I visited the purchasing agency of a regional hospital group. They will tender for a lift-top autonomous mobile robot for their central stores. It drives under a storage rack, raises it, carries it to the packers and sets it down. Today porters push the racks, and injuries are rising.

The framework is for about 500 robots a year. I think we win at a factory cost near €9,000. Bids are also scored on upkeep: their own fitters must be able to change a drive wheel with its motor on site within an hour.

What they need:
- Payload 600 kg, rack included. Its centre of mass lies up to 1.2 m above the floor and 50 mm off centre.
- The racks exist: 1,200 x 900 mm, with four corner legs, 1,100 x 760 mm clear between them, and a flat underside 240 mm above the floor. A code label sits under the middle of each rack, and more labels are on the floor.
- Rack legs 25 mm clear of a flat floor, within 4 s.
- The rack keeps its heading while the robot turns beneath it, or is given a quarter turn in 3 s.
- Empty, the robot turns on the spot in a 1,150 mm lane.
- 1.5 m/s with full load, reached in 2 s, on dry concrete with hollows of 5 mm under a wheel.
- An 8 h shift on one charge, at 48 V and 140 W on average. It recharges within 2 h, with nobody there.
- Own mass 160 kg at most, for their service lifts.
- Indoors, 5 to 30 °C, with people on foot in the same lanes; ISO 3691-4 applies.

We cut, bend, weld, machine, coat and assemble in house. Our suppliers cast, forge, stamp, spin, extrude, mould rubber and plastics, cut gears and make circuit boards, and we buy drives and controls from catalogues.

# The design

**What the racks allow**

The rack's underside at 240 mm and the legs 760 mm apart set the envelope. I take a deck height of 208 mm and a width of 685 mm, which leaves 32 mm above and 37 mm a side. The lift must first close those 32 mm and then raise the legs by 25, so I choose a stroke of 60 mm, which leaves 28 mm under the legs.

The length is 978 mm over the bumpers. A square-cornered body of that size sweeps 1,194 mm and sticks in the 1,150 mm lane. With arched ends and round corners the farthest point lies about 500 mm from the centre, so it sweeps about 1,000 mm. Under a raised rack the legs' inner corners stand 668 mm out, so the body can turn between them.

It has to turn about its own middle. Steered drive units could do that, but each needs a steering bearing and a second motor, and the cost aim does not allow two more axes. Two fixed wheels of 160 mm on the middle axle do the job by speed difference, with four bought swivel casters at the corners.

**Grip on a bad floor**

Six wheels on a rigid frame would leave a tyre hanging over a 5 mm hollow. Robot and load are 735 kg. To reach 1.5 m/s in 2 s takes 551 N, and 2% rolling resistance adds 144 N. At a friction of 0.5 the tyres need 1.4 kN of load. Springs that pressed them down that hard would lift the empty robot, which weighs 1.3 kN, off its casters.

So the load must make the grip. Each side gets a rocker that carries a drive wheel and a rear caster, hinged 210 mm behind the axle and 110 mm ahead of the caster. The main frame stands on the front casters and the two hinges. Of a centred payload the hinges take 320/530 and the tyres 110/320 of that, or 1.2 kN; own weight and two light springs bring it to an estimated 1.9 kN. The rockers swing 2.3° each way, 8 mm at the tyre, and the last half degree upward at the caster end is on a rubber buffer.

The 695 N ask for 28 N m a wheel. A 750 W servo gives 2.39 N m x 15 x 0.94 = 33.7 N m and 200 rpm, which is 1.68 m/s. The hub reducer is rated 100 N m and 6 kN radial. With the lift up I hold the drives to rated torque, whose 842 N give 1.1 m/s² with the full load; rolling resistance takes 0.2 off that in pulling away and adds 0.2 in braking. With a 300 kg rack the same 842 N give 842/435 = 1.9, so the drives must also cap acceleration and braking at 1.1, whatever the rack weighs; that cap isn't in the model yet. The payload alone, 1.2 m high and 50 mm aft, would rear about the hinges at 9.81 x 160/1,118 = 1.4 m/s².

**Sixty millimetres of lift**

Cameras must see the floor label and the rack's label, so the middle has to stay open. That rules out one central jack. Four screw jacks would fit, but they need four screws and a drive that keeps them in step. One motor and a set of plates cut from sheet are cheaper: four knee linkages at the corners, joined by two tie rods and worked by one crank. The stroke ends close to the crank's dead centres, and the crank can run through both, so an overrun meets no stop.

Payload and moving top weigh 6.3 kN. The links are 75 mm long and stand at 33° with the lift down, so the rod pulls 2 x 6.3/tan 33° = 19 kN. That is more than the 12 kN radial rating of the reducer's output, so the crank gets an outboard roller bearing, which takes about half. Crank, rod and lower links are 42CrMo4. The crank's longest lever is 32 mm a radian; with 23% lost in the bushes the load needs 262 N m, and the 200:1 reducer gives 400.

All knees fold toward the tail, which keeps the tie rods simple but pushes the lift plate toward the nose with 9.6 kN. A 42CrMo4 post under the plate leans on a roller and returns that force to the frame; its track must be hardened, which the model doesn't specify so far. Two guide rods stop the plate swaying.

The turntable also needs an open middle, so it is a geared slewing ring. A 600 kg rack has 600 x (1.2² + 0.9²)/12 = 113 kg m²; reaching 45° a second in half a second takes 177 N m. The 50:1 reducer's 40 N m through the 7:1 gear give about 260. No wire goes on to the deck, so there is no slip ring.

**What 500 a year asks of the pieces**

Five hundred a year does not pay for castings or for injection moulds as large as the covers. The frame is mostly laser-cut S355 on a 5 mm floor plate, with bent S235 pieces, all welded. Pivot holes and hinge forks are finished after welding. Deck, carrier, turntable and lift plate are aluminium: in steel, the deck and lift plate alone would add about 23 kg and use up the mass in hand.

The two large covers are vacuum-formed ABS, 3 mm thick, with 2.5° of draft. The nose fascia and tail panel, with their button wells and lamp seats, are injection moulded, like the small lamp lenses and the charging socket. The wheels are turned aluminium with a polyurethane tread moulded on to grooves. The bumpers are hollow EPDM profiles, hooked into a bent aluminium rail that also holds a ribbon switch.

**Power, people and wires**

A 48 V, 24 Ah lithium iron phosphate pack holds 1,152 Wh. The tail has a charging socket with a funnel that centres the plug; at 20 A a charge takes 1.2 h.

A safety scanner sits behind the nose and looks out between roof and deck, 176 mm above the floor, over 200°. A bought safety controller takes the scanner, both stop buttons and both bumpers. The drives brake first; 1.6 s later torque is cut and the brakes close.

The long power and signal leads are tied under the lips of two side frames. The turn motor's and home sensor's leads cross the lift in free loops.

**Putting it together, and taking it apart**

The front casters go into the coated frame first, then the rockers and the wheels. The lift unit is built on the bench and lowered on to two dowels. Electrics and looms follow, then lift plate, ring, turntable, covers and deck. The rear cover slides off aft with the deck in place. For a complete rocker the lift is first raised, because the wheel's motor reaches under the lift plate. Deck, covers, side frame and limiter come off, on the left the fuse shelf too, and then one keeper screw frees its hinge pin. A wheel alone comes off outward, but only without the covers, whose arches hide its rim.

**Check against the tender**

- Payload 600 kg: missed. Lift torque, drives and, with the cap on acceleration, rearing meet it by calculation, but the front casters do not. The strength of lift, rockers and frame isn't shown, and must be worked out for a rack 50 mm off centre. On a twisted floor one front caster could take nearly all the front load, about 340 kg with the rack 50 mm forward and some 140 kg more in braking, against its 300 kg rating. If it breaks, the rack can fall, so the front casters must be rated for 480 kg; whether such casters fit the height is to be worked out, and the load on them is to be tested. The model that follows has none of the changes I ask for here, and all of them hold up its release.
- Fit under the rack: met, 208 mm high and 685 mm wide.
- Legs clear of the floor: 28 mm less about 1 mm of estimated frame sag, in 3 s. That is only 2 mm over the 25 asked. An off-centre rack also leans a little on tyres and bushes, so the lean must be calculated, and its lowest leg is to be tested.
- Quarter turn: met, 2.5 s with its ramps. Heading is held by turning the table against the body.
- Lane: met, about 1,000 mm.
- Speed: met by calculation, 1.68 m/s. The tyres slip at about 1.5 m/s² if the friction is 0.65, and at 1.1 if it is 0.5, so a wet floor is a risk; the scanner's fields must cover the stopping distance measured on one.
- Hollows of 5 mm: the tyres follow them, with 6.6 mm of free travel even toward the buffer. A front caster can hang over one, which takes about a third of the load off one tyre, so pulling away there is to be tested.
- Shift: missed. A new pack gives 1,152/140 = 8.2 h, but one aged to 80% gives 922/140 = 6.6 h. The second scanner that I ask for below adds 6 W, which leaves even a new pack 1,152/146 = 7.9 h, so the pack must grow to 32 Ah, which at 80% still gives 1,229/146 = 8.4 h, for some 4 kg. Lift, casters and charging socket hem it in, so its room is to be worked out together with that scanner's. The shift is then to be tested.
- Recharge: the time is met by calculation, 1.2 h, or 1.6 h with 32 Ah. With nobody there it is missed, since the dock is still to be designed; docking is then to be tested.
- Mass: about 135 kg by estimate, and 140 kg with the larger pack and a second scanner; stronger casters will add to that. To be weighed.
- 5 to 30 °C: open. How warm drives and pack get in the closed body at 30 °C, and what the pack holds and how fast it charges at 5 °C, are to be worked out.
- Wheel and motor within an hour: to be tested; taking the deck off costs time.
- ISO 3691-4: missed at the rear, and the rest is to be assessed. Nothing scans to the rear, so the robot only creeps astern at 0.1 m/s. The bumpers are too shallow to stop it from more than that. A raised rack reaches 111 mm past them and would crush someone unfelt, so a second safety scanner must watch the rear. Its place and cost, and how both cover a turning rack's corners while its legs cross their fields, are to be worked out. A raised rack's legs stand in the scan plane, and the fields must be notched round them.
- Cost: not costed, so the €9,000 is unproven; parts and hours must be added up before the bid, with the changes above. The single-motor lift, the cut and welded frame and the formed covers serve it.

design.py (build123d, millimetres) builds the pieces and their assembly, and ends with product, the parts list, where each made piece names the folder of its shop programs. Part 1 of 4:

FILE: design.py
"""Lift-top mobile robot, 600 kg class. The origin lies on the floor between the drive wheels; the nose points to -x."""
from functools import cache
from math import acos, atan2, cos, degrees, dist, hypot, pi, radians, sin, sqrt, tan

from build123d import *


# ---- Body
HALF_L, HALF_W, END_R, CORNER_R = 475, 327, 555, 130
SILL_Z, ROOF_Z, ROOF_R = 33, 182, 3500
DRAFT, WALL, SHOULDER, CREASE, SEAM = 2.5, 3, 8, 10, 2
WHEEL_R, WHEEL_W, WHEEL_FACE = 80, 40, 333
ARCH_FACE, ARCH_R, ARCH_ROOT_R, ARCH_OPEN_R, ARCH_SPLAY, ARCH_LEAN, ARCH_FOOT, ARCH_TOE, ARCH_HEEL = 341, 87, 99, 58, 3, 1.5, 20, 8, 95
WELL_X, WELL_Y, WELL_R = 203, 228, 37  # opening for the lift
MID_SCREW, NOSE_SCREW, TAIL_SCREW = (128, 276, 174), (347, 254, 159), (382, 216, 155)
DIMPLE_R, SIDE_SCREW_X, SIDE_SCREW_Z, CHEEK_SCREW_Y, CHEEK_SCREW_Z = 8, 279, 43, 200, 50
TERRACE_Z, TERRACE, AERIAL_X = 157, [(325, 65), (425, 212)], 408
BUMPER_Z, BUMPER_H, BUMPER_D, BUMPER_TURN, BUMPER_TOE, BUMPER_SEAM = 23, 13, 14, 64, (70, 41), (7.5, 0.4)
BUMPER_WALL, TAPE_H, TAPE_T, TAPE_GAP = 1.2, 5, 2.5, 1  # hollow and switch strip inside the bumper
RAIL_D, RAIL_BACK, RAIL_WALL, RAIL_MOUTH, RAIL_TURN = 7, 2.5, 1.2, 8.2, 78  # C-rail that holds the bumper
RAIL_END_SCREWS, RAIL_CORNER_SCREWS = (-24, -12, 0, 12, 24), (50, 74)  # degrees round the end and its corners

# ---- Nose fascia and tail panel: half outlines as (y, z, corner radius)
BEAD_H, BEAD_W, LAP, FIELD, PANEL_GAP = 2, 8, 4.5, 0.5, 0.5
FASCIA = [(130, 26, 0), (163, 68, 20), (297, 88, 24), (297, 200, 0)]
FASCIA_BACK, FASCIA_BACK_R = 342, 1700
CONSOLE = [(80, 47, 4), (163, 141, 12)]
CONSOLE_X, PLINTH_X, PLINTH_HALF = 452, 460, 68
ROOT_R, BACK_R = WALL / 2, WALL / 3  # inside corners of the mouldings; less behind the console's sharp rim, which would sink
SEAT_X, SEAT_HALF, SEAT_Z, SEAT_R, SEAT_SPLAY, SURROUND = 382, 22, 147, 7, 15, 2
DISPLAY_W, DISPLAY_H, DISPLAY_Z, DISPLAY_CUT = 116, 86, 94, (108, 78)
NOSE_LAMP, NOSE_SONAR, TAIL_LAMP = (239, 122), (178, 121), (151, 78)
LENS_L, LENS_W, LENS_FLANGE, LENS_SCREW, LENS_BOSS = 64, 16, (76, 24), 34, 8
SONAR_L, SONAR_W = 50, 27
NOSE_STOP, NOSE_SELECTOR, NOSE_POWER, NOSE_BUTTONS = (-126, 123), (108, 124), (89, 76), [(-103, 91), (89, 102)]
TAIL_PANEL, TAIL_FIELD = [(182, 26, 0), (193, 132, 26)], [(182, 26, 0), (180, 132, 22)]
TAIL_BUTTON_Y, TAIL_BUTTON_Z, TAIL_BUTTON_X, DRAIN, DRAIN_Y = 117, 97, 456, (30, 5), 107
TAIL_WINDOW, TAIL_WINDOW_Z, TAIL_WINDOW_X = (80, 26), 106, 464
SOCKET_W, SOCKET_TOP, SOCKET_MOUTH, SOCKET_Z, SOCKET_BACK, SOCKET_FACE = 86, 86, (72, 38), 61, 440, 474

# ---- Deck
DECK_HALF_L, DECK_HALF_W, DECK_END_R, DECK_CORNER_R, DECK_TOP, DECK_T = 436, 300, 610, 126, 208, 6
DECK_HOLE, STEP_HOLE, STEP_Z = 166, 95, 194
EDGE_BREAK, FINGER_D = 0.4, 10  # chamfer on cut edges that a hand meets

# ---- Welded main frame
FLOOR_Z, FLOOR_T, RIB_T, RIB_TOP = 20, 5, 8, 62
RIM_W, RIM_H, RIM_X, RIM_GAP, JOGGLE_R = 8, SILL_Z - FLOOR_Z, ARCH_HEEL + 2, 0.2, 12
BEAM_X, BEAM_W, BEAM_H, BEAM_WALL, BEAM_R, BEAM_HALF = 198, 40, 25, 3, 5, 298
SILLS, SILL_W, SILL_T = (-320, -84), 40, 10
BED = FLOOR_Z + FLOOR_T
BEAM_TOP, SILL_TOP = BED + BEAM_H, BED + SILL_T
CASTER_X, CASTER_Y, CASTER_H, CASTER_PLATE, CASTER_PITCH, CASTER_R, TRAIL = 320, 195, 78, 84, 64, 25, 18
BRIDGE_T, BRIDGE_OUT, TAB_W, TAB_T, POST_D = 8, 278, 18, 8, 16
SIDE_FRAME_X, SIDE_FRAME_Y, SIDE_FRAME_T, SIDE_FOOT_Y, LIP_TIES, LIP_LANES = 138, 288, 5, 305, (-95, 0, 95), (243, 265)

# ---- Two rockers, each with one drive wheel and one rear caster
# The frame stands on the front casters and the two hinges. With 600 kg 0.8 m high it rears at 3.4 m/s2, at 2.7 if they lie 50 mm aft, and at 1.7 if also 1.2 m high.
# With the lift up, the drives are held to their rated torque, which gives 1.1 m/s2; the tyres slip at about 1.5.
# The springs push the caster seats up with 100 N each, and so press the drive wheels down. A buffer takes the last half degree of the seat's rise.
HINGE, HINGE_Y, HINGE_TUBE, HINGE_BUSH, HINGE_PLAY, ROCK, ROCK_FREE = (210, 82), 254, (34, 53), (30, 1.5, 16.5), 0.2, 2.3, 1.8
LUG_PLATE, LUG_T, LUG_R, LUG_FEET, LUG_PAD, HINGE_HEAD, KEEPER = 12, 9, 18, (160, 232), (186, 58, 20), (44, 4), (0, -16.5)
ROCKER_Y, ROCKER_T, ROCKER_EYE, CASTER_SEAT_T = 266, 10, 116, 12
LIMITER, FOOT_D, NECK_D, HEAD_D, HEAD_H, HEAD_FLATS, STUD_L, BUFFER_H = (372, 248), 24, 14, 28, 7, 24, 14, 12
SPRING_D, SPRING_WIRE, SPRING_FITTED, SPRING_FREE, SPRING_COILS = 32, 3, CASTER_H - BED, 71, 6

# ---- Drive wheels
TYRE_T, TYRE_EDGE, WHEEL_PCD, HUB_D, HUB_PCD, HUB_CLOCK, HUB_FACE, HUB_T = 8, 5, 112, 84, 60, 8, 337, 7
HUB_COUNTERBORE = 5.3
WHEEL_RECESS, WHEEL_SEAT, WHEEL_SINK, HUB_SINK, JACK_PCD = 126, 14, 8, 3, 95
TREAD_KEYS, TREAD_KEY_D = [(7, 13), (27, 33)], 140  # grooves that key the tread sideways
MOTOR_L, MOTOR_PILOT, MOTOR_PCD, REDUCER_PCD, LEADS, LEAD_OFFSET = 138, 70, 90, 96, (24, 42), 18  # 80 mm servo flange

# ---- Lift: four tied knee linkages worked by one crank
# Under 6.3 kN the rod pulls up to 19 kN, at the bottom of the stroke; the reducer and a bearing in the cheek share it about evenly.
# The stroke ends close to the crank's dead centres. The crank can run through both, so that an overrun meets no stop.
# The upper links push the lift plate toward the nose with 9.6 to 2.1 kN; a post leans on a roller in the keel and gives it back there.
# Squares on the knee shafts tie the left links to the right ones, for a load up to 50 mm off centre.
# Links and crank rod are ground to thickness. The welded forks leave a link 2 mm a side, and shims take up the rest of each pin.
STROKE, PIVOT_X, LOW_Z, HIGH_Z, LINK_L, LINK_W, LINK_T, PLAY = 60, 130, 44, 126, 75, 35, 15, 0.5
PIN_D, PIN_FIT, PIN_HEAD, BUSH_D, GROOVE_D, GROOVE_W = 20, 19.95, (26, 4), 23, 19, 1.3  # groove to DIN 471
FORK_PLAY, SHIM, LEAD_IN, THROW_LEAD = 2, (28, 20, 3), 0.5, (1, 2)
FORK = LINK_T + 2 * FORK_PLAY + 2 * RIB_T
PIN_GRIP = FORK + SHIM[2]
TIE_Y, TIE_T, TIE_D, TIE_FIT, TIE_BUSH_D, KNEE_EYE = 89, 10, 25, 24.95, 28, 40
KNEE_D, KNEE_FIT, KNEE_BUSH_D, SQUARE, SQUARE_CORNER, PRESS = 30, 29.95, 34, 20, 2.2, 0.04
LOWER_Y = TIE_Y + TIE_T + PLAY + LINK_T / 2
UPPER_Y = LOWER_Y + LINK_T + PLAY
SPINE_Y = LOWER_Y + LINK_T / 2 + FORK_PLAY
KNEE_Z = (LOW_Z + HIGH_Z) / 2
KNEE_OUT = sqrt(LINK_L ** 2 - (KNEE_Z - LOW_Z) ** 2)
CRANK, CRANK_R, CRANK_D, CRANK_T, CRANK_SEAT, CRANK_Y, CRANK_PCD, CRANK_PILOT, ROD_L = (-228, 85), 18, 80, 24, 8, 13, 63, 40, 143  # ISO 9409 flange 63
THROW_D, THROW_FIT, THROW_BUSH_D, ROD_EYES, ROD_BLEND = 60, 59.9, 65, (82, 52), 80  # long blends lead the pull round the thin big eye
FLANGE_DOWEL, FLANGE_HOLE_DEPTH, CRANK_SLOT_DEPTH = (6, 16), 9, 7.5
KEEL_T, KEEL_BORE, KEEL_PITCH, LIFT_REDUCER_L = 15, 110, 92, 88  # 115 mm reducer flange
KEEL_HALF, KEEL_TOP, KEEL_FOOT, KEEL_FOOT_Y, KEEL_FOOT_SCREWS = 64, 143.5, (118, 12), 34.5, [(-8, -47), (-8, 47)]
CHEEK_Y, CHEEK_T, JOURNAL_FIT, BEARING_SEAT, BEARING = 54, 15, 20.01, 46.98, (20, 47, 14)  # NUP 204 C3, seats k5 and N7
ROLLER, ROLLER_D, ROLLER_W, ROLLER_STUD = (-150, 125), 35, 18, (16, 32.5)  # KRV 35
TRACK_X, TRACK_Y, TRACK_T, TRACK_FOOT, TRACK_PITCH, DOWEL_GRIP, DOWEL_SLIP = ROLLER[0] + ROLLER_D / 2, 26, 20, (64, 26), 40, 0.02, 0.05
ROD_Y = CRANK_Y + CRANK_T + PLAY + LINK_T / 2
PLATE_Z, PLATE_T, PLATE_X, PLATE_Y, PLATE_R = 145, 12, 190, 215, 24
CLEVIS_L, CLEVIS_H, CLEVIS_EAR, CLEVIS_LOBE, CLEVIS_POCKET, CLEVIS_PITCH = 92, 35, 12, 34, 54, 74
TOWERS, TOWER_FLANGE, TOWER_D, TOWER_PCD, GUIDE_BUSH_L, GUIDE_ROD_L = [(-145, -180), (145, 180)], (60, 7.5), 34, 47, 50, 115
TOWER_Z, TOWER_TOP, TOWER_SEAT, ROD_HOLE, ROD_WASHER = BED - 0.5, PLATE_Z - 1.5, 60.2, 12, (20, 10.5, 2)
SENSOR_R, SENSOR_L, SENSOR_LAG = 39, 30, 77

# ---- Turntable
MODULE, RING_TEETH, PINION_TEETH, PINION_ANGLE, BACKLASH = 2.5, 140, 20, 117, 0.15
RING_Z, RING_H, RING_STEP, INNER_PCD, OUTER_PCD = PLATE_Z + PLATE_T, 20, 2, 224, 300
PINION_Z, PINION_W, PINION_HUB, PINION_BORE, KEY_W, KEY_L, KEY_TOP = 160, 16, (32, 8), 16, 5, 20, 10.3  # key to DIN 6885
TURN_PILOT, TURN_PCD, TURN_AXIS_Z, TURN_REACH, TURN_MOTOR_L, TURN_LEADS = 50, 70, 72, 45, 128, (60, 78)  # 60 mm servo flange
TABLE_Z, TABLE_D, TABLE_T, TABLE_HOLE, CARRIER_PCD = RING_Z + RING_STEP + RING_H, 330, 8, 84, 132
CARRIER_Z = TABLE_Z + TABLE_T
CARRIER_T, CARRIER_FLOOR, CARRIER_BORE, BOSS_D, BOSS_H, BOSS_POCKET = DECK_TOP - DECK_T - CARRIER_Z, 5, 106, 22, 10, 30
CARRIER_D, CARRIER_RIM = 590, 50  # it turns inside the scanner
DECK_BOSSES = [(i * x, j * y) for x, y in ((110, 195), (250, 100)) for i in (-1, 1) for j in (-1, 1)]
DOWEL, TABLE_DOWELS, CORD, CORD_GROOVE, CORD_Z, CORD_LEAD, GRIP_D = (8, 20), [(0, -120), (0, 120)], 1.5, (103.5, 2), 2.5, 0.8, 100
# Of each pair of dowels one locates in a round hole, and the other clocks in a slot that points at it
DOWEL_FLOAT, RING_DOWEL_OUT = 1, 8
# The aprons rest on the frame until the lift has risen by APRON_DROP, and then hang from it, so that the well stays shut
GUARD_Z, GUARD_T, GUARD_GAP, GUARD_PITCH, APRON_Z, APRON_DROP, APRON_RISE = 181, 1.5, 3, (340, 370), 134, 23, 3
# Only the rear apron's flat face is guided, by two screws and their washers; everywhere else the welded rings have 3 mm of room
APRON_SCREW, APRON_SHOULDER, APRON_SLOTS, GLIDE = (160, 149), (5.5, 7.5), (6.5, 9.5), (11, 5.7, 2.5)
REST, REST_W, TIE_BAR, TIE_BAR_T, TIE_BAR_AT = (193, 165), 16, (122, 14), 5, (113, 218.5)
HOME_R, HOME_ANGLE, HOME_L, HOME_GAP = 77, 303, 45, 1.5  # the sensor rides on the lift plate

# ---- Electrics
BATTERY_X, BATTERY, STRAP_X, STRAP_FOOT, SHEET = 229, (170, 270, 118), 250, 152, 2
DRIVE, DRIVE_SIZE, DRIVE_FEET = (-212, 280), (120, 60, 95), [(-45, -37), (45, -37)]
COMPUTER_X, COMPUTER, COMPUTER_FOOT = 79, (38, 140, 110), 78
CAMERA_Z, CAMERA_SHEET, CAMERA_EARS, CAMERA_FOOT, GLASS = 110, 3, [(12, 27), (-12, -27)], 81, (92, 3)
SOCKET_EAR, SOCKET_HEEL, SOCKET_TOE, CONTACT_Y, CONTACT_SEAT = (448, 52), 18, 455, 12, 444
SOCKET_THROAT, THROAT_X = (54, 28), 460
# The scanner looks out at z = 176, between roof and deck. Its fields span 200 degrees, where the beam clears the roof by 5 mm or more.
SCANNER_X, SCANNER_Z, SCANNER_SIZE, SCANNER_HEAD, SCANNER_HOLE, SCANNER_PITCH, BRACKET_T = -334, 102, (80, 50), (70, 45), 76, (50, 36), 4
SAFETY_Y, SAFETY_SIZE, SAFETY_FOOT, SAFETY_PORTS = -77, (45, 46, 72), 29, (-9, 9)
CONTACTOR, CONTACTOR_FOOT, CONTACTOR_POLE, EDGE_LEAD_Y, EDGE_LEAD_Z, LEAD_HOLE, LEAD_BUSH = (92, -241), 30, (12, 53), -80, 27, 4.5, (4.6, 3.3, 9)
BOARD_T, SPACER_H = 1.6, 8
CONTROL_AT, CONTROL_SIZE, CONTROL_HOLES = (-385, 0), (84, 224), [(x, y) for x in (-36, 36) for y in (-106, 0, 106)]
POWER_AT, POWER_SIZE, POWER_HOLES = (110, -173), (126, 76), [(x, y) for x in (-58, 58) for y in (-33, 33)]  # sheltered by the lift plate
# The regulator loses 2.7 W; with 6.5 K/W in its sink and 3 K/W from there to the junction it reaches 66 C in a body of 40 C
SINK_AT, SINK, SINK_WEB, SINK_PINS, TAB_HOLE_Z, TO220_TAB = (0, 14), (42, 25, 38), 2, 25.4, 18.3, 1.3
TO220_LEGS = [(1.7 * k, -SINK_WEB / 2 - 3.15) for k in range(-2, 3)]
# The blade fuses stand on a shelf at the left flank, behind the lift's well
FUSE_AT, FUSE_SIZE, FUSE_HOLES = (274, -267), (96, 76), [(x, y) for x in (-29, 29) for y in (-32, 32)]
FUSE_PEGS = [(-17, -18), (-17, 2), (8, -4), (20, -4), (32, -4)]
SHELF_Y, SHELF_Z, SHELF_W, SHELF_T, SHELF_FEET = 308, 115, 72, 3, [(-16, -14), (-16, 14)]
LAMP_BOARD = (76, 20)

# ---------------------------------------------------------------- sketches and features in common use
CUT, KEEP = Mode.SUBTRACT, Mode.INTERSECT
SIDES = (-1, 1)


def across_x(x):
    """The sketch plane (y, z) at x."""
    return Plane.YZ.offset(x)


def across_y(y):
    """The sketch plane (x, z) at y; it extrudes toward -y."""
    return Plane.XZ.offset(-y)


def level(z):
    return Plane.XY.offset(z)


def polar(r, angle, centre=(0, 0)):
    return centre[0] + r * cos(radians(angle)), centre[1] + r * sin(radians(angle))


def ring_of(d, count, start=0, centre=(0, 0)):
    return [polar(d / 2, start + k * 360 / count, centre) for k in range(count)]


def corners(dx, dy, centre=(0, 0)):
    return [(centre[0] + i * dx / 2, centre[1] + j * dy / 2) for i in SIDES for j in SIDES]


def outline(points):
    """A polygon through (u, v) or (u, v, corner radius)."""
    flat = [p[:2] for p in points]
    turn = sum(a[0] * b[1] - a[1] * b[0] for a, b in zip(flat, flat[1:] + flat[:1]))
    with BuildSketch() as s:
        Polygon(*(flat if turn > 0 else flat[::-1]), align=None)
        for p in points:
            if len(p) > 2 and p[2] > 0:
                fillet(s.vertices().sort_by_distance((p[0], p[1], 0))[0], p[2])
    return s.sketch


def mirrored(half, inset=0):
    """The whole outline of a right half that is listed upward, drawn in by inset."""
    points = half + [(-u, v, r) for u, v, r in half[::-1]]
    moved = []
    for a, b, c in zip(points[-1:] + points, points, points[1:] + points[:1]):
        into, out = (Vector(b[:2]) - Vector(a[:2])).normalized(), (Vector(c[:2]) - Vector(b[:2])).normalized()
        shift = Vector(-into.Y - out.Y, into.X + out.X) * (inset / (1 + into.dot(out)))
        moved.append((b[0] + shift.X, b[1] + shift.Y, b[2] and b[2] - (inset if into.cross(out).Z > 0 else -inset)))
    return outline(moved)


def oblong(u0, u1, v0, v1, r=0):
    return outline([(u0, v0, r), (u1, v0, r), (u1, v1, r), (u0, v1, r)])


def pad(w, h, r=0, at=(0, 0)):
    return oblong(at[0] - w / 2, at[0] + w / 2, at[1] - h / 2, at[1] + h / 2, r)


def slot(length, width, at=(0, 0), angle=0):
    with BuildSketch() as s:
        with Locations(at):
            SlotOverall(length, width, rotation=angle)
    return s.sketch


def discs(d, centres=((0, 0),)):
    with BuildSketch() as s:
        with Locations(*centres):
            Circle(d / 2)
    return s.sketch


def prism(sketch, start, end, mode=Mode.ADD, plane=level, taper=0):
    """Extrudes a sketch from one station to another along the axis of its plane."""
    way = plane(end).origin - plane(start).origin
    faces = [plane(start) * f for f in sketch.faces()]
    extrude([f if f.normal_at().dot(way) > 0 else -f for f in faces], way.length, taper=taper, mode=mode)


def turned(profile, mode=Mode.ADD):
    """Revolves a profile of (diameter, z) about z."""
    revolve(Plane.XZ * outline([(p[0] / 2, *p[1:]) for p in profile]), Axis.Z, mode=mode)


def cut_edges(face):
    """A plate's outline, and those of its openings that take a finger."""
    return [face.outer_wire(), *(w for w in face.inner_wires() if w.length > pi * FINGER_D)]


def break_edges(builder):
    """Chamfers them on both faces."""
    chamfer([e for face in builder.faces().filter_by(Axis.Z) for wire in cut_edges(face) for e in wire.edges()], EDGE_BREAK)


# ---------------------------------------------------------------- skin
def plan_points(inset=0, half_l=HALF_L, half_w=HALF_W, end_r=END_R, corner_r=CORNER_R):
    """A quarter of the plan: the end's crown, the corner's start, middle and end."""
    swing = 90 - degrees(acos((half_w - corner_r) / (end_r - corner_r)))
    centre = polar(end_r - corner_r, swing, (half_l - end_r, 0))
    return [(half_l - inset, 0), *(polar(corner_r - inset, a, centre) for a in (swing, (swing + 90) / 2, 90))]


def plan(inset=0, *sizes):
    """Straight sides, arched ends and round corners."""
    crown, a, b, c = plan_points(inset, *sizes)
    with BuildSketch() as s:
        with BuildLine():
            for k in SIDES:
                ThreePointArc(*[(k * x, -k * y) for x, y in (c, b, a)])
                ThreePointArc((k * a[0], -k * a[1]), (k * crown[0], 0), (k * a[0], k * a[1]))
                ThreePointArc(*[(k * x, k * y) for x, y in (a, b, c)])
                Line((k * c[0], k * c[1]), (-k * c[0], k * c[1]))
        make_face()
    return s.sketch


def on_skin(end, y, z, inset=0):
    """A plane on the nose (end -1) or tail (1), its z pointing out and its y up."""
    radius = END_R - inset - (z - SILL_Z) * tan(radians(DRAFT))
    out = Vector(end * sqrt(radius ** 2 - y ** 2), y) / radius
    return Plane((end * (HALF_L - END_R) + out.X * radius, y, z), (-out.Y, out.X, 0), (out.X, out.Y, tan(radians(DRAFT))))


def on_flank(x, side, inset=0):
    y = side * (HALF_W - inset - (SIDE_SCREW_Z - SILL_Z) * tan(radians(DRAFT)))
    return Plane((x, y, SIDE_SCREW_Z), (-side, 0, 0), (0, side, tan(radians(DRAFT))))


def skirt_screws(end):
    return [on_flank(end * SIDE_SCREW_X, s) for s in SIDES] + [on_skin(end, s * CHEEK_SCREW_Y, CHEEK_SCREW_Z) for s in SIDES if end < 0]


def roof_screws(end):
    return [(end * x, s * y, z) for x, y, z in (MID_SCREW, NOSE_SCREW if end < 0 else TAIL_SCREW) for s in SIDES]


def roof_of(builder):
    return max((f for f in builder.faces() if f.center().Z > 140), key=lambda f: f.area)


@cache
def hull(inset=0):
    """The body's form, inset below its outer face: leaning walls, a bowed roof and a soft shoulder."""
    with BuildPart() as p:
        extrude(plan(inset - SILL_Z * tan(radians(DRAFT))), ROOF_Z + 20, taper=DRAFT)
        prism(discs(2 * (ROOF_R - inset), [(0, ROOF_Z - ROOF_R)]), 400, -400, KEEP, across_y)
        roof = p.faces().sort_by(Axis.Z)[-1]
        chamfer(roof.edges(), SHOULDER - 0.56 * inset)
        crease = roof_of(p).edges()
        fillet([e for e in p.edges() if e.bounding_box().min.Z > 100 and e.length > 50 and e not in crease], 12 - inset)
        fillet(roof_of(p).edges(), CREASE - inset)
    return p.part


@cache
def wheel_arch(inset=0):
    """The raised band round the right wheel: its legs splay and its face leans in."""
    root, edge = ARCH_ROOT_R - inset, ARCH_R - 0.52 * inset
    knee = -inset - (root - edge) / tan(radians(35))
    section = outline([(0, -50), (root, -50), (root, knee, 12 - inset), (edge, -inset, 8 - inset), (0, -inset)])
    with BuildPart() as p:
        first = Rot(0, -ARCH_SPLAY, 0) * section
        revolve(first, Axis((0, 0, 0), (0, -1, 0)), 180 - 2 * ARCH_SPLAY)
        leg = extrude(first, WHEEL_R + 15, dir=(sin(radians(ARCH_SPLAY)), 0, -cos(radians(ARCH_SPLAY))))
        mirror(leg, Plane.YZ)
        prism(oblong(-10, 10, -50, -inset), -WHEEL_R - 15, 0)
    return Pos(0, ARCH_FACE, WHEEL_R) * Rot(ARCH_LEAN, 0, 0) * p.part


def dimple(inset):
    with BuildPart() as p:
        prism(discs(2 * DIMPLE_R + 1.15 * inset), -inset, 12, taper=-30)
        fillet(p.faces().sort_by(Axis.Z)[0].edges(), 2 + inset)
    return p.part


def terrace(inset):
    """The flat that is sunk into the roof round the aerial."""
    (x0, y0), (x1, y1) = TERRACE
    with BuildPart() as p:
        loft([level(TERRACE_Z + rise - inset) * Rot(0, 0, -90) * mirrored([(y0, x0, 30), (y1, x1, 0), (y1, 500, 0)], -rise - 0.41 * inset) for rise in (0, 20)], ruled=True)
    return p.part


@cache
def cover_form(end, inset=0):
    """One cover as a solid, running on past the seam."""
    with BuildPart() as p:
        add(hull(inset))
        add([Rot(0, 0, a) * wheel_arch(inset) for a in (0, 180)])
        prism(outline([(-end * 30, 0), (end * 500, 0), (end * 500, 200), (-end * 15, 200)]), 400, -400, KEEP, across_y)
        add([Pos(at) * dimple(inset) for at in roof_screws(end)] + [terrace(inset)] * (end > 0), mode=CUT)
        fillet([e for rim in roof_of(p).inner_wires() for e in rim.edges() if e.length < 200], 6 - inset)
    return p.part


def fascia_back(inset):
    """The fascia seen from above: a bowed rear edge and round corners."""
    half = FASCIA[-1][0] - inset
    with BuildSketch() as s:
        add(discs(2 * (FASCIA_BACK_R - inset), [(-FASCIA_BACK - FASCIA_BACK_R, 0)]))
        add(oblong(-500, 0, -half, half), mode=KEEP)
        fillet([v for v in s.vertices() if v.X > -450 and abs(v.Y) > 1], 16 - inset)
    return s.sketch


def panel_outline(end, inset):
    half = FASCIA if end < 0 else TAIL_FIELD if inset else TAIL_PANEL
    (y0, z0, _), (y1, z1, _) = half[:2]
    return mirrored([(y0 - (y1 - y0) / (z1 - z0) * 20, z0 - 20, 0), *half[1:]], inset)


@cache
def panel_zone(end, inset):
    """The room that the fascia or tail panel takes, drawn in from its border."""
    with BuildPart() as p:
        prism(panel_outline(end, inset), end * 320, end * 500, plane=across_x)
        if end < 0:
            prism(fascia_back(inset), 0, 250, KEEP)
    return p.part


def arch_opening():
    """What is trimmed from a flank: the wheel's window, and the skirt below the sill."""
    x, z = polar(ARCH_OPEN_R, ARCH_SPLAY, (0, WHEEL_R))
    foot = x + (z - ARCH_FOOT) * tan(radians(ARCH_SPLAY))
    with BuildSketch() as s:
        add(discs(2 * ARCH_OPEN_R, [(0, WHEEL_R)]))
        add(mirrored([(500, -5, 0), (500, SILL_Z, 0), (ARCH_HEEL, SILL_Z, 0), (ARCH_HEEL, ARCH_FOOT, 0), (foot, ARCH_FOOT, 8), (x, z, 0)]))
    return s.sketch


def cover(end):
    with BuildPart() as p:
        add(cover_form(end))
        add(cover_form(end, WALL), mode=CUT)
        prism(oblong(end * SEAM / 2, end * 500, -400, 400), 0, 250, KEEP)
        prism(arch_opening(), 400, -400, CUT, across_y)
        prism(pad(2 * WELL_X, 2 * WELL_Y, WELL_R), 100, 250, CUT)
        add(panel_zone(end, LAP), mode=CUT)
        prism(discs(6, [s[:2] for s in roof_screws(end)]), 140, 200, CUT)
        for seat in skirt_screws(end):
            extrude(seat * discs(3.5), 6, both=True, mode=CUT)
        prism(discs(12.5, [(AERIAL_X, 0)]) if end > 0 else discs(SCANNER_HOLE, [(SCANNER_X, 0)]), 140, 200, CUT)
    return p.part


def make_front_cover():
    return cover(-1)


def make_rear_cover():
    return cover(1)


def console(inset):
    """The V-shaped recess for the display and buttons."""
    slope = PLINTH_X - CONSOLE_X
    with BuildPart() as p:
        prism(mirrored(CONSOLE, -inset), -CONSOLE_X + inset, -490, plane=across_x, taper=-2)
        half = [(PLINTH_HALF + slope + 5, CONSOLE_X - 5, 0), (PLINTH_HALF, PLINTH_X, 0)]
        prism(Rot(0, 0, 90) * mirrored([(y - 0.41 * inset, x - inset, r) for y, x, r in half]), 0, 200, CUT)
        for x, r in ((CONSOLE_X, WALL + inset), (PLINTH_X, ROOT_R + WALL - inset)):
            fillet(p.edges().filter_by(Axis.Z).filter_by_position(Axis.X, inset - x - 0.1, inset - x + 0.1), r)
        floor, walls = (p.faces().filter_by(lambda f: low < f.normal_at().X < low + 1).edges() for low in (0.5, -0.5))
        fillet([e for e in floor if e in walls], ROOT_R + inset)
    return p.part


def scoop(inset):
    """The empty seat in the fascia's roof: splayed walls, round corners and a floor that falls toward the nose."""
    with BuildPart() as p:
        prism(Rot(0, 0, 90) * mirrored([(SEAT_HALF, 0, SEAT_R), (SEAT_HALF + 3, 110, 0)], -0.77 * inset), -inset, 30, taper=-SEAT_SPLAY)
        fillet([e for e in p.faces().sort_by(Axis.Z)[0].edges() if e.center().X > -100], 2.5 + inset)
    return Pos(-SEAT_X, 0, SEAT_Z) * Rot(0, -1, 0) * p.part


def lens_seats(end):
    if end < 0:
        return [Plane(on_skin(end, s * NOSE_LAMP[0], NOSE_LAMP[1], FIELD + WALL + 1).location * Rot(0, -s, 0)) for s in SIDES]
    seats = [on_skin(end, s * TAIL_LAMP[0], TAIL_LAMP[1], FIELD + WALL - 0.2) for s in SIDES]
    return [Plane(s.origin, s.y_dir, s.z_dir) for s in seats]


def sonar_seats():
    return [on_skin(-1, s * NOSE_SONAR[0], NOSE_SONAR[1], FIELD + WALL - 0.1) for s in SIDES]


@cache
def panel_inside(end, inset):
    """The same, also drawn in from the sill."""
    with BuildPart() as p:
        add(panel_zone(end, inset))
        prism(pad(1100, 800), SILL_Z + inset, 250, KEEP)
    return p.part


@cache
def panel_field(end):
    """What is sunk inside the bead."""
    with BuildPart() as p:
        add(panel_inside(end, BEAD_W))
        add(hull(FIELD), mode=CUT)
    return p.part


@cache
def panel_blank(end):
    """Fascia or tail panel before its openings: a bead that laps over the cover, and a sunken field."""
    with BuildPart() as lap:
        add(hull())
        add(panel_inside(end, LAP + PANEL_GAP), mode=CUT)
    with BuildPart() as room:
        add(hull(FIELD + WALL))
        panel_recesses(end, WALL)
        if end < 0:
            skin = room.faces().filter_by(GeomType.CONE).sort_by(Axis.X)[0]
            fillet([e for e in skin.edges() if e.center().X < -CONSOLE_X and SILL_Z < e.center().Z < DISPLAY_Z], BACK_R)
    with BuildPart() as p:
        add(hull(-BEAD_H))
        add(panel_inside(end, 0), mode=KEEP)
        add(panel_field(end), mode=CUT)
        panel_recesses(end, 0)
        add(lap.part, mode=CUT)
        add(room.part, mode=CUT)
        for seat in lens_seats(end):
            flat = seat * slot(LENS_FLANGE[0] + 3, LENS_FLANGE[1] + 2)
            if end < 0:
                extrude(flat, 1.5, dir=(end, 0, 0))
            extrude(flat, 6, dir=(-end, 0, 0), mode=CUT)
        for seat in sonar_seats() if end < 0 else ():
            extrude(seat * pad(28, SONAR_W + 10, 3), 6, dir=(1, 0, 0), mode=CUT)
        if end < 0:
            bores(SCANNER_HOLE, [(SCANNER_X, 0)])
    return p.part


def panel_recesses(end, inset):
    if end < 0:
        add(console(inset), mode=CUT)
        add(scoop(inset), mode=CUT)
    else:
        prism(discs(31 + 2 * inset, [(s * TAIL_BUTTON_Y, TAIL_BUTTON_Z) for s in SIDES]), TAIL_BUTTON_X - inset, 480, CUT, across_x, -3)
        prism(slot(TAIL_WINDOW[0] + 2 * inset, TAIL_WINDOW[1] + 2 * inset, (0, TAIL_WINDOW_Z)), TAIL_WINDOW_X - inset, 480, CUT, across_x, -3)


def window(seat, sketch, end):
    """An opening along the mould's pull for a part that sits square to the curved face."""
    extrude(seat.offset(WALL / 2) * sketch, 5, dir=(end, 0, 0), both=True, mode=CUT)


def surround(length, width):
    """The bevel round a lamp or sonar."""
    with BuildPart() as p:
        prism(slot(length, width), 0, SURROUND + 2, taper=-50)
    return p.part


def drains(end):
    """The two notches in a panel's lower edge; they widen inward."""
    for s in SIDES:
        prism(pad(DRAIN[0], 2 * DRAIN[1], 1.5, (s * DRAIN_Y, SILL_Z)), end * HALF_L, end * (HALF_L - 20), CUT, across_x, -1)


def make_fascia():
    with BuildPart() as p:
        add(panel_blank(-1))
        prism(pad(DISPLAY_CUT[0] + 0.6, DISPLAY_CUT[1] + 0.6, 2, (0, DISPLAY_Z)), -PLINTH_X - 1, -PLINTH_X + WALL + 1, CUT, across_x)
        prism(discs(16.3, [NOSE_STOP, NOSE_SELECTOR, NOSE_POWER, *NOSE_BUTTONS]), -CONSOLE_X - 1, -CONSOLE_X + WALL + 1, CUT, across_x)
        drains(-1)
        for seat in lens_seats(-1):
            window(seat, slot(LENS_L + 4, LENS_W + 3), -1)
            add(seat.offset(WALL + 1 - SURROUND) * surround(LENS_L + 3, LENS_W + 2), mode=CUT)
        for seat in sonar_seats():
            window(seat, slot(SONAR_L + 2, SONAR_W + 1.5), -1)
            add(seat.offset(WALL - SURROUND) * surround(SONAR_L, SONAR_W), mode=CUT)
    return p.part


def socket_notch():
    return oblong(-SOCKET_W / 2 - 1, SOCKET_W / 2 + 1, 0, SOCKET_TOP + 1, 5)


def make_tail_panel():
    with BuildPart() as p:
        add(panel_blank(1))
        prism(discs(16.3, [(s * TAIL_BUTTON_Y, TAIL_BUTTON_Z) for s in SIDES]), TAIL_BUTTON_X - WALL - 1, TAIL_BUTTON_X + 1, CUT, across_x)
        prism(socket_notch(), 450, 490, CUT, across_x)
        drains(1)
        for seat in lens_seats(1):
            window(seat, slot(LENS_L + 3, LENS_W + 3), 1)
    return p.part


_, CORNER_START, _, CORNER_END = plan_points()
END_CENTRE, CORNER_CENTRE, RAIL_Z = (HALF_L - END_R, 0), (CORNER_END[0], HALF_W - CORNER_R), FLOOR_Z + RIM_H / 2
SWING = degrees(atan2(CORNER_START[1], CORNER_START[0] - END_CENTRE[0]))


def both_sides(bends):
    """Bends of the right side, as (centre, radius, from angle, to angle), and their images on the left."""
    return [*bends, *(((x, -y), r, -b, -a) for (x, y), r, a, b in bends)]


def edge_bends(turn, inset=0):
    """The frame's edge round the tail, as far as an angle in each corner."""
    return [(END_CENTRE, END_R - inset, -SWING, SWING), *both_sides([(CORNER_CENTRE, CORNER_R - inset, SWING, turn)])]


def along_bends(section, bends):
    """Runs a section of (distance outward, z) through bends."""
    with BuildPart() as p:
        for (x, y), r, a, b in bends:
            revolve(Pos(x, y) * Rot(0, 0, a) * Rot(90, 0, 0) * Pos(r, 0) * section, Axis((x, y, 0), (0, 0, 1)), b - a)
    return p.part


def rail_section():
    """Its corners, from the frame's edge and the rail's middle."""
    half = [(-RAIL_D, RIM_H / 2), (0, RIM_H / 2), (0, RAIL_MOUTH / 2), (-RAIL_WALL, RAIL_MOUTH / 2), (-RAIL_WALL, RIM_H / 2 - RAIL_WALL), (RAIL_BACK - RAIL_D, RIM_H / 2 - RAIL_WALL)]
    return half + [(u, -v) for u, v in half[::-1]]


def rail_seats():
    """Planes on the rail's back at its screws, their z pointing out."""
    spots = [(END_CENTRE, END_R, a, a) for a in RAIL_END_SCREWS] + both_sides([(CORNER_CENTRE, CORNER_R, a, a) for a in RAIL_CORNER_SCREWS])
    return [Plane((*polar(r - RAIL_D, a, centre), RAIL_Z), (0, 0, 1), polar(1, a)) for centre, r, a, _ in spots]


def rail_holes(screw_d, lead_d):
    for seat in rail_seats():
        extrude(seat * discs(screw_d), RIM_W + 1, both=True, mode=CUT)
    bores(lead_d, [(EDGE_LEAD_Y, EDGE_LEAD_Z)], 420, 500, across_x)


def make_bumper_rail():
    with BuildPart() as p:
        add(along_bends(Pos(0, RAIL_Z) * outline(rail_section()), edge_bends(RAIL_TURN)))
        rail_holes(3.4, LEAD_HOLE + 0.5)
        for seat in rail_seats():
            extrude(seat.offset(RAIL_BACK) * discs(SINKS[3.4]), -RAIL_BACK, taper=45, mode=CUT)
    return p.part


@cache
def bumper_form():
    """What shows of the bumper. Its solid toes taper in to the flanks."""
    top, r, (seam, step), (toe_r, toe_turn) = BUMPER_Z + BUMPER_H, BUMPER_H / 2 - 0.5, BUMPER_SEAM, BUMPER_TOE
    section = outline([(0, BUMPER_Z), (BUMPER_D, BUMPER_Z, r), (BUMPER_D, top, r), (seam, top), (seam, top + step), (BEAD_H + 2, top + step, 2), (BEAD_H + PLAY, SILL_Z - 0.2), (0, SILL_Z - 0.2)])
    toes = both_sides([(polar(CORNER_R - toe_r, BUMPER_TURN, CORNER_CENTRE), toe_r, BUMPER_TURN, BUMPER_TURN + toe_turn)])
    with BuildPart() as p:
        add(along_bends(section + oblong(-1, 0, BUMPER_Z, SILL_Z - 0.2), toes))
        prism(plan(), 0, 50, CUT)
        add(along_bends(section, edge_bends(BUMPER_TURN)))
    return p.part


def make_bumper():
    """A thin shell on two barbed legs, which hook behind the rail's lips; the switch strip between them keeps them there.
    The rib presses the strip after 1 mm, and folds as the shell is pushed in further."""
    low, high, nose, r = BUMPER_Z + BUMPER_WALL, BUMPER_Z + BUMPER_H - BUMPER_WALL, BUMPER_D - BUMPER_WALL, BUMPER_H / 2 - 0.5 - BUMPER_WALL
    floor, neck, hook = RAIL_BACK - RAIL_D, RAIL_MOUTH / 2 - 0.1, RAIL_WALL + 0.1
    root, tip, mouth = (low + high) / 2 - 1, floor + TAPE_T + TAPE_GAP, neck - BUMPER_WALL
    leg = [(0, neck), (-hook, neck), (-hook, RIM_H / 2 - hook), (floor + 0.2, neck - 0.4), (floor + 0.2, mouth), (0, mouth)]
    with BuildSketch() as hollow:
        add(outline([(BUMPER_WALL, low), (nose, low, r), (nose, high, r), (BEAD_H + 2.8, high, 0.8), (BEAD_H + 1.3, SILL_Z - 1.4), (BUMPER_WALL, SILL_Z - 1.4)]))
        add(oblong(floor, 2 * BUMPER_WALL, RAIL_Z - mouth, RAIL_Z + mouth) - oblong(BUMPER_WALL, nose, 0, low))
        add(outline([(tip, RAIL_Z - 0.9, 0.6), (nose, root - 1.3), (nose + 0.3, root + 1.3), (tip, RAIL_Z + 0.9, 0.6)]), mode=CUT)
    with BuildPart() as p:
        add(bumper_form())
        add(along_bends(outline([(0, RAIL_Z - neck), (2 * BUMPER_WALL, BUMPER_Z), (0, BUMPER_Z)]), edge_bends(BUMPER_TURN)))
        add([along_bends(outline([(u, RAIL_Z + s * v) for u, v in leg]), edge_bends(RAIL_TURN - 1)) for s in SIDES])
        add(along_bends(hollow.sketch, edge_bends(BUMPER_TURN - 1)), mode=CUT)
    return p.part


def make_deck(blank=False):
    with BuildPart() as p:
        extrude(plan(0, DECK_HALF_L, DECK_HALF_W, DECK_END_R, DECK_CORNER_R), DECK_T)
        Hole(DECK_HOLE / 2)
        if not blank:
            break_edges(p)
    return p.part


# ---------------------------------------------------------------- places that follow from the sizes
KNEES = [(s * PIVOT_X + KNEE_OUT, KNEE_Z) for s in SIDES]
PINION_AT = polar(MODULE * (RING_TEETH + PINION_TEETH) / 2, PINION_ANGLE)
HOME_AT, GUARD_POSTS = polar(HOME_R, HOME_ANGLE), corners(*GUARD_PITCH)
CASTERS = [(i * CASTER_X, j * CASTER_Y) for i in SIDES for j in SIDES]


def edge_x(out):
    """Where the switch strip's lead is so far outside the frame's edge."""
    return END_CENTRE[0] + sqrt((END_R + out) ** 2 - EDGE_LEAD_Y ** 2)


def link_angle(lift):
    return 90 - degrees(acos((KNEE_Z - LOW_Z + lift / 2) / LINK_L))


def crank_angle(lift):
    knee = polar(LINK_L, link_angle(lift), (-PIVOT_X, LOW_Z))
    reach = dist(knee, CRANK)
    return degrees(atan2(knee[1] - CRANK[1], knee[0] - CRANK[0]) + acos((reach ** 2 + CRANK_R ** 2 - ROD_L ** 2) / (2 * reach * CRANK_R)))


CRANK_PIN = polar(CRANK_R, crank_angle(0), CRANK)
# The rod's big end covers one sensor at each end of the stroke
SENSORS_AT = [polar(SENSOR_R, round(crank_angle(lift)) + s * SENSOR_LAG, CRANK) for s, lift in zip(SIDES, (0, STROKE))]
TRACK_DOWEL = (TRACK_X + TRACK_FOOT[0] / 2, TRACK_Y)
TRACK_SCREWS = ring_of(TRACK_PITCH, 2, 0, TRACK_DOWEL)
SPACERS = [(at[0] + x, at[1] + y) for at, holes in ((CONTROL_AT, CONTROL_HOLES), (POWER_AT, POWER_HOLES)) for x, y in holes]
TOWER_SCREWS = [p for at in TOWERS for p in ring_of(TOWER_PCD, 4, 45, at)]
# Screws of what stands on the floor plate: x, y and the thickness of the foot
FOOT_SCREWS = [*((0, s * CAMERA_FOOT, CAMERA_SHEET) for s in SIDES), *((STRAP_X, s * STRAP_FOOT, SHEET) for s in SIDES),
               *((COMPUTER_X, s * COMPUTER_FOOT, 3) for s in SIDES), *((DRIVE[0] + x, s * (DRIVE[1] + y), 3) for s in SIDES for x, y in DRIVE_FEET),
               *((CONTACTOR[0] + s * CONTACTOR_FOOT, CONTACTOR[1], 3) for s in SIDES), *((SOCKET_EAR[0], s * SOCKET_EAR[1], 3) for s in SIDES),
               *((FUSE_AT[0] + v, -SHELF_Y - u, SHELF_T) for u, v in SHELF_FEET)]
FRAME_SCREWS = corners(2 * MID_SCREW[0], 2 * SIDE_FOOT_Y)
SILL_SCREWS, SILL_DOWELS = [(x + u, KEEL_FOOT_Y + v) for x in SILLS for u, v in KEEL_FOOT_SCREWS], [(x, KEEL_FOOT_Y) for x in SILLS]
SAFETY_SCREWS = [(SILLS[0], SAFETY_Y + s * SAFETY_FOOT) for s in SIDES]
RING_DOWELS = ring_of(INNER_PCD, 2, 22.5)
KEEL_Z, HINGE_GAP = SILL_TOP + KEEL_FOOT[1], HINGE_TUBE[1] + 2 * (HINGE_BUSH[1] + HINGE_PLAY)
# A caster seat meets its limiter's foot or buffer at the ends of the rocker's swing
FOOT_TOP = round(CASTER_H - (LIMITER[0] + FOOT_D / 2 - HINGE[0]) * tan(radians(ROCK)), 1)
HEAD_Z = round(CASTER_H + CASTER_SEAT_T + (LIMITER[0] + HEAD_D / 2 - HINGE[0]) * tan(radians(ROCK_FREE)) + BUFFER_H, 1)

# Folded pieces: the middle line of the section in x and z, the thickness and the inner radius
BRIDGE_LEGS = (SPINE_Y + RIB_T + BRIDGE_T / 2 - CASTER_Y, BRIDGE_OUT - BRIDGE_T / 2 - CASTER_Y)
BRIDGE_TOP = CASTER_H - BED + BRIDGE_T / 2
LIP_Z = MID_SCREW[2] - WALL


def hat(half_in, height, half_out, sheet):
    x, t = half_in + sheet / 2, sheet / 2
    return [(-half_out, t), (-x, t), (-x, height + t), (x, height + t), (x, t), (half_out, t)], sheet, sheet


CASTER_BRIDGE = ([(BRIDGE_LEGS[0], 0), (BRIDGE_LEGS[0], BRIDGE_TOP), (BRIDGE_LEGS[1], BRIDGE_TOP), (BRIDGE_LEGS[1], 0)], BRIDGE_T, 12)
SIDE_FRAME = ([*((u, SIDE_FRAME_T / 2) for u in (27, 0)), *((u, LIP_Z - BED - SIDE_FRAME_T / 2) for u in (0, WELL_Y + 2 - SIDE_FRAME_Y))], SIDE_FRAME_T, SIDE_FRAME_T)
BATTERY_TRAY = ([(s * (BATTERY[0] + SHEET + 1) / 2, z) for s, z in ((-1, 16), (-1, SHEET / 2), (1, SHEET / 2), (1, 16))], SHEET, SHEET)
BATTERY_STRAP = hat(BATTERY[1] / 2 + PLAY, BATTERY[2] + SHEET, STRAP_FOOT + 10, SHEET)
CAMERA_BRIDGE = hat(68, CAMERA_Z - BED, CAMERA_FOOT + 8, CAMERA_SHEET)
FUSE_SHELF = ([*((u, SHELF_T / 2) for u in (-25, 0)), *((u, SHELF_Z - BED - SHELF_T / 2) for u in (0, -80))], SHELF_T, SHELF_T)
SCANNER_BRACKET = ([*((y, BRACKET_T / 2) for y in (SAFETY_Y - SAFETY_FOOT - 7, -29)), *((y, SCANNER_Z - SILL_TOP - BRACKET_T / 2) for y in (-29, 29))], BRACKET_T, BRACKET_T)


def round_plate(gap):
    """A strip round half of the lift plate, gap off its edge."""
    x, y = PLATE_X + gap + GUARD_T / 2, PLATE_Y + gap + GUARD_T / 2
    return [(-y, 0), (-y, -x), (y, -x), (y, 0)], GUARD_T, PLATE_R + gap


APRON, APRON_H = round_plate(GUARD_GAP), GUARD_Z - APRON_RISE - APRON_Z
GUARD_RIM, GUARD_RIM_H = round_plate(2 * GUARD_GAP + GUARD_T), GUARD_Z + GUARD_T - KEEL_TOP - APRON_RISE


def fold(section, width):
    """A strip of sheet, bent at right angles."""
    points, t, r = section
    ways = [(Vector(b) - Vector(a)).normalized() for a, b in zip(points, points[1:])]
    faces = {}
    for side in SIDES:
        faces[side] = []
        for p, into, out in zip(points, ways[:1] + ways, ways + ways[-1:]):
            shift, turn = Vector(-into.Y - out.Y, into.X + out.X) * (side * t / 2 / (1 + into.dot(out))), round(into.cross(out).Z)
            faces[side].append((p[0] + shift.X, p[1] + shift.Y, turn and (r if turn == side else r + t)))
    prism(outline(faces[1] + faces[-1][::-1]), width / 2, -width / 2, plane=across_y)


def bores(d, centres=((0, 0),), start=-1, end=200, plane=level):
    prism(discs(d, centres), start, end, CUT, plane)


SINKS = {3.4: 6.9, 5.5: 11.4, 9: 18.1}  # for ISO 10642 heads


def countersinks(d, centres, z, below=False):
    with Locations(*[Pos(x, y, z) * Rot(180 * below, 0, 0) for x, y in centres]):
        CounterSinkHole(d / 2, SINKS[d] / 2, counter_sink_angle=90)


def lead_in(d, centres, z, below=False):
    """Chamfers the mouth of a seat."""
    with Locations(*[Pos(x, y, z) * Rot(180 * below, 0, 0) for x, y in centres]):
        CounterSinkHole(d / 2, d / 2 + LEAD_IN, counter_sink_angle=90)


def dowel_slot(d, at):
    """A radial slot for a dowel: close across, free along."""
    return slot(d + DOWEL_SLIP + 2 * DOWEL_FLOAT, d + DOWEL_SLIP, at, degrees(atan2(at[1], at[0])))


def dowel_seat(sketch, mouth, floor):
    """A dowel's hole or slot, with a lead-in at its mouth."""
    prism(sketch, mouth, floor, CUT)
    prism(sketch, mouth + (LEAD_IN if floor > mouth else -LEAD_IN), mouth, CUT, taper=-45)


def dowel_pair(centres):
    return discs(DOWEL[0] + DOWEL_SLIP, centres[:1]) + dowel_slot(DOWEL[0], centres[1])

def gear(teeth, backlash):
    """Involute teeth of 20 degrees, one of them on +x."""
    pitch = MODULE * teeth / 2
    base, root, tip = pitch * cos(radians(20)), pitch - 1.25 * MODULE, pitch + MODULE

    def half(r):
        lean = acos(min(base / r, 1))
        return degrees((pi * MODULE / 2 - backlash) / (2 * pitch) + tan(radians(20)) - radians(20) - tan(lean) + lean)

    low = max(base, root)
    flank = [low + (tip - low) * k for k in (0, 0.12, 0.3, 0.62, 1)]
    edges = []
    for k in range(teeth):
        mid, step = k * 360 / teeth, 360 / teeth
        for s in SIDES:
            spots = [polar(r, mid + s * half(r)) for r in flank]
            edges += [Edge.make_three_point_arc(*arc) for arc in ((spots[:3], spots[2:]) if teeth < 50 else (spots[::2],))]
            if root < base:
                edges.append(Edge.make_three_point_arc(spots[0], polar(root + 0.55, mid + s * (half(low) + 0.55)), polar(root, mid + s * (half(low) + 2.9))))
        foot = half(low) + 2.9 * (root < base)
        edges += [Edge.make_three_point_arc(*(polar(tip, mid + s * half(tip)) for s in (-1, 0, 1))), Edge.make_line(polar(root, mid + foot), polar(root, mid + step - foot))]
    return Sketch([Face(Wire(edges))])


# ---------------------------------------------------------------- main frame
# Round each end the rim lies behind the bumper's rail; a joggle brings it out to the flank
JOGGLE_TURN, JOGGLE_SPAN = RAIL_TURN + 1, 2 * JOGGLE_R + RIM_W
JOGGLE_CENTRE = polar(CORNER_R - RAIL_D + JOGGLE_R, JOGGLE_TURN, CORNER_CENTRE)
JOGGLE_LEAN = 90 - degrees(acos((JOGGLE_CENTRE[1] - HALF_W + RIM_W + JOGGLE_R) / JOGGLE_SPAN))
JOGGLE = [(JOGGLE_CENTRE, -JOGGLE_R, JOGGLE_LEAN, JOGGLE_TURN), (polar(-JOGGLE_SPAN, JOGGLE_LEAN, JOGGLE_CENTRE), JOGGLE_R + RIM_W, JOGGLE_LEAN, 90)]


def frame_plan(inset=0):
    """The outline of both rims."""
    x, y = JOGGLE[1][0][0], HALF_W - inset
    with BuildSketch() as s:
        with BuildLine():
            for k in SIDES:
                for centre, r, a, b in edge_bends(JOGGLE_TURN, RAIL_D) + both_sides(JOGGLE):
                    ThreePointArc(*[Vector(polar(r - inset, angle, centre)) * k for angle in (a, (a + b) / 2, b)])
                Line((-x, k * y), (x, k * y))
        make_face()
    return s.sketch


def make_floor_plate(blank=False):
    with BuildPart() as p:
        prism(frame_plan(RIM_W + RIM_GAP), 0, FLOOR_T)
        notch = [(46, ROCKER_Y - 9, 24), (46, 290, 0), (70, 290, 4), (70, 340, 0)]
        for angle in (0, 180):
            prism(Rot(0, 0, angle) * mirrored(notch), 0, FLOOR_T, CUT)
        bores(114, CASTERS)
        bores(80)
        bores(5, [s[:2] for s in FOOT_SCREWS] + FRAME_SCREWS + TOWER_SCREWS)
        bores(3, SPACERS)
        bores(12, SILL_SCREWS + SILL_DOWELS + SAFETY_SCREWS)  # run-out for the tools that finish the sills
        if not blank:
            break_edges(p)
            bores(TOWER_SEAT, TOWERS, TOWER_Z - FLOOR_Z)
    return p.part


def make_rim():
    with BuildPart() as p:
        prism(frame_plan(), FLOOR_Z, SILL_Z)
        prism(frame_plan(RIM_W), 0, SILL_Z, CUT)
        prism(oblong(RIM_X, 500, -400, 400), 0, SILL_Z, KEEP)
        rail_holes(3, LEAD_HOLE)
    return p.part


def over_beam(end):
    """The lower edge of a plate that butts against the cross beam and laps over it."""
    return [(BEAM_X - BEAM_W / 2, BED), (BEAM_X - BEAM_W / 2, BEAM_TOP), (end, BEAM_TOP)]


def spine(left):
    with BuildPart() as p:
        dip = [(CRANK[0] + u, z, 14) for u, z in ((56, RIB_TOP), (38, 43.5), (-38, 43.5), (-56, RIB_TOP))] * left
        nose = -CASTER_X - CASTER_PLATE / 2
        prism(outline([(nose, BED), *over_beam(BEAM_X), (BEAM_X, RIB_TOP, 8), *dip, (nose, RIB_TOP, 10)]), 0, RIB_T)
        bores(PIN_D, [(s * PIVOT_X, LOW_Z) for s in SIDES])
    return p.part


def make_left_spine():
    return spine(True)


def make_right_spine():
    return spine(False)


def make_cross_beam():
    with BuildPart() as p:
        prism(pad(BEAM_W, BEAM_H, BEAM_R), -BEAM_HALF, BEAM_HALF)
        prism(pad(BEAM_W - 2 * BEAM_WALL, BEAM_H - 2 * BEAM_WALL, BEAM_R - BEAM_WALL), -BEAM_HALF, BEAM_HALF, CUT)
    return p.part


def sill(front):
    with BuildPart() as p:
        prism(pad(SILL_W, 2 * SPINE_Y), 0, SILL_T)
        bores(8, [(u, KEEL_FOOT_Y + v) for u, v in KEEL_FOOT_SCREWS])
        bores(10 - DOWEL_GRIP, [(0, KEEL_FOOT_Y)])
        if front:
            bores(5, [(0, y) for _, y in SAFETY_SCREWS])
    return p.part


def make_front_sill():
    return sill(True)


def make_rear_sill():
    return sill(False)


def make_keel_foot():
    with BuildPart() as p:
        prism(pad(SILL_W, KEEL_FOOT[0], 5), 0, KEEL_FOOT[1])
        bores(9, KEEL_FOOT_SCREWS)
        bores(10 + DOWEL_SLIP)
    return p.part


def on_feet(belly, back, t):
    """A plate that is welded to a foot at each end, and hangs down to belly between them; its back is listed from the tail."""
    front, rear, toe, heel = *SILLS, SILL_W / 2 - 4, SILL_W / 2 + 5
    prism(outline([(front - toe, KEEL_Z + 6), (front - toe, KEEL_Z), (front + heel, KEEL_Z, 3), (front + heel, belly, 6), (rear - heel, belly, 6), (rear - heel, KEEL_Z, 3),
                   (rear + toe, KEEL_Z), (rear + toe, KEEL_Z + 6), *back]), 0, t)


def make_keel(stock=0):
    front, rear = CRANK[0] - KEEL_HALF, TRACK_X - 2
    with BuildPart() as p:
        on_feet(BED + 1, [(rear, 90, 20), (rear, KEEL_TOP, 14), (front, KEEL_TOP, 10), (front, 78, 20)], KEEL_T)
        bores(KEEL_BORE - stock, [CRANK])
        bores(8, corners(KEEL_PITCH, KEEL_PITCH, CRANK))
        bores(ROLLER_STUD[0], [ROLLER])
        if not stock:
            lead_in(KEEL_BORE, [CRANK], KEEL_T)
    return p.part


def make_bearing_cheek(stock=0):
    with BuildPart() as p:
        on_feet(BED + 9, [(CRANK[0] + 22, CRANK[1] + 38, 30), (CRANK[0] - 20, CRANK[1] + 38, 30)], CHEEK_T)
        bores(BEARING_SEAT - stock, [CRANK])
        bores(8, SENSORS_AT)
        if not stock:
            lead_in(BEARING_SEAT, [CRANK], 0, below=True)
    return p.part


LUG_CUTS = [LUG_PLATE / 2 + s * (LUG_T + LUG_PAD[2]) / 2 for s in SIDES]


def make_hinge_lug(blank=False):
    """It straddles the cross beam. Its pads are milled in the welded frame, which gives each fork its width."""
    (front, rear), (pad_x, pad_z, cutter), top, behind_beam = LUG_FEET, LUG_PAD, HINGE[1] + LUG_R, BEAM_X + BEAM_W / 2 + PLAY
    with BuildPart() as p:
        prism(outline([(front, BED), *over_beam(behind_beam), (behind_beam, BED), (rear, BED), (HINGE[0] + LUG_R, top, LUG_R), (front, top)]), 0, LUG_PLATE)
        bores(PIN_D, [HINGE])
        bores(5, [(HINGE[0] + KEEPER[0], HINGE[1] + KEEPER[1])])
        for z in () if blank else LUG_CUTS:
            prism(slot(2 * (rear - pad_x) + cutter, cutter, (rear, z)), pad_z, top, CUT, across_y)
    return p.part


def make_pivot_lug():
    r = RIB_TOP - LOW_Z
    with BuildPart() as p:
        prism(discs(2 * r), 0, RIB_T)
        prism(oblong(-r, r, BED - LOW_Z, 0), 0, RIB_T)
        bores(PIN_D)
    return p.part


def make_apron_rest():
    with BuildPart() as p:
        prism(mirrored([(REST_W / 2, BEAM_TOP, 0), (REST_W / 2, APRON_Z, 2)]), 0, RIB_T)
    return p.part


def make_tie_bar():
    """It holds the cables down where they pass under the apron."""
    with BuildPart() as p:
        prism(pad(*TIE_BAR, 2), 0, TIE_BAR_T)
    return p.part


def make_caster_bridge():
    with BuildPart() as p:
        fold(CASTER_BRIDGE, CASTER_PLATE)
        bores(8, corners(CASTER_PITCH, CASTER_PITCH))
    return p.part


NOSE_POST_L, TAIL_POST_L = NOSE_SCREW[2] - WALL - CASTER_H - BRIDGE_T, TAIL_SCREW[2] - WALL - BED
THREAD_PITCH, POST_THREAD, ROD_THREAD = {5: 0.8, 10: 1.5}, (5, 10), (10, 20)


def tapped_bar(d, length, thread, depth):
    """A round bar on z = 0 with a blind thread in its top."""
    pitch = THREAD_PITCH[thread]
    core, floor = thread - pitch, length - depth - 2 * pitch
    with BuildPart() as p:
        turned([(0, 0), (d - 1, 0), (d, 0.5), (d, length - 0.5), (d - 1, length), (thread, length), (thread, length - depth),
                (core, length - depth), (core, floor), (0, floor - 0.18 * core)])
    return p.part


def make_nose_post():
    return tapped_bar(POST_D, NOSE_POST_L, *POST_THREAD)


def make_tail_post():
    return tapped_bar(POST_D, TAIL_POST_L, *POST_THREAD)


def make_limiter_foot():
    return tapped_bar(FOOT_D, FOOT_TOP - BED, *ROD_THREAD)


def make_skirt_tab():
    """Its hole suits the flank screws one way up, and the cheek screws the other."""
    with BuildPart() as p:
        prism(oblong(-TAB_W / 2, TAB_W / 2, SILL_Z - SIDE_SCREW_Z + 0.4, CHEEK_SCREW_Z - SILL_Z - 0.5, 2), 0, TAB_T)
        bores(3)
    return p.part
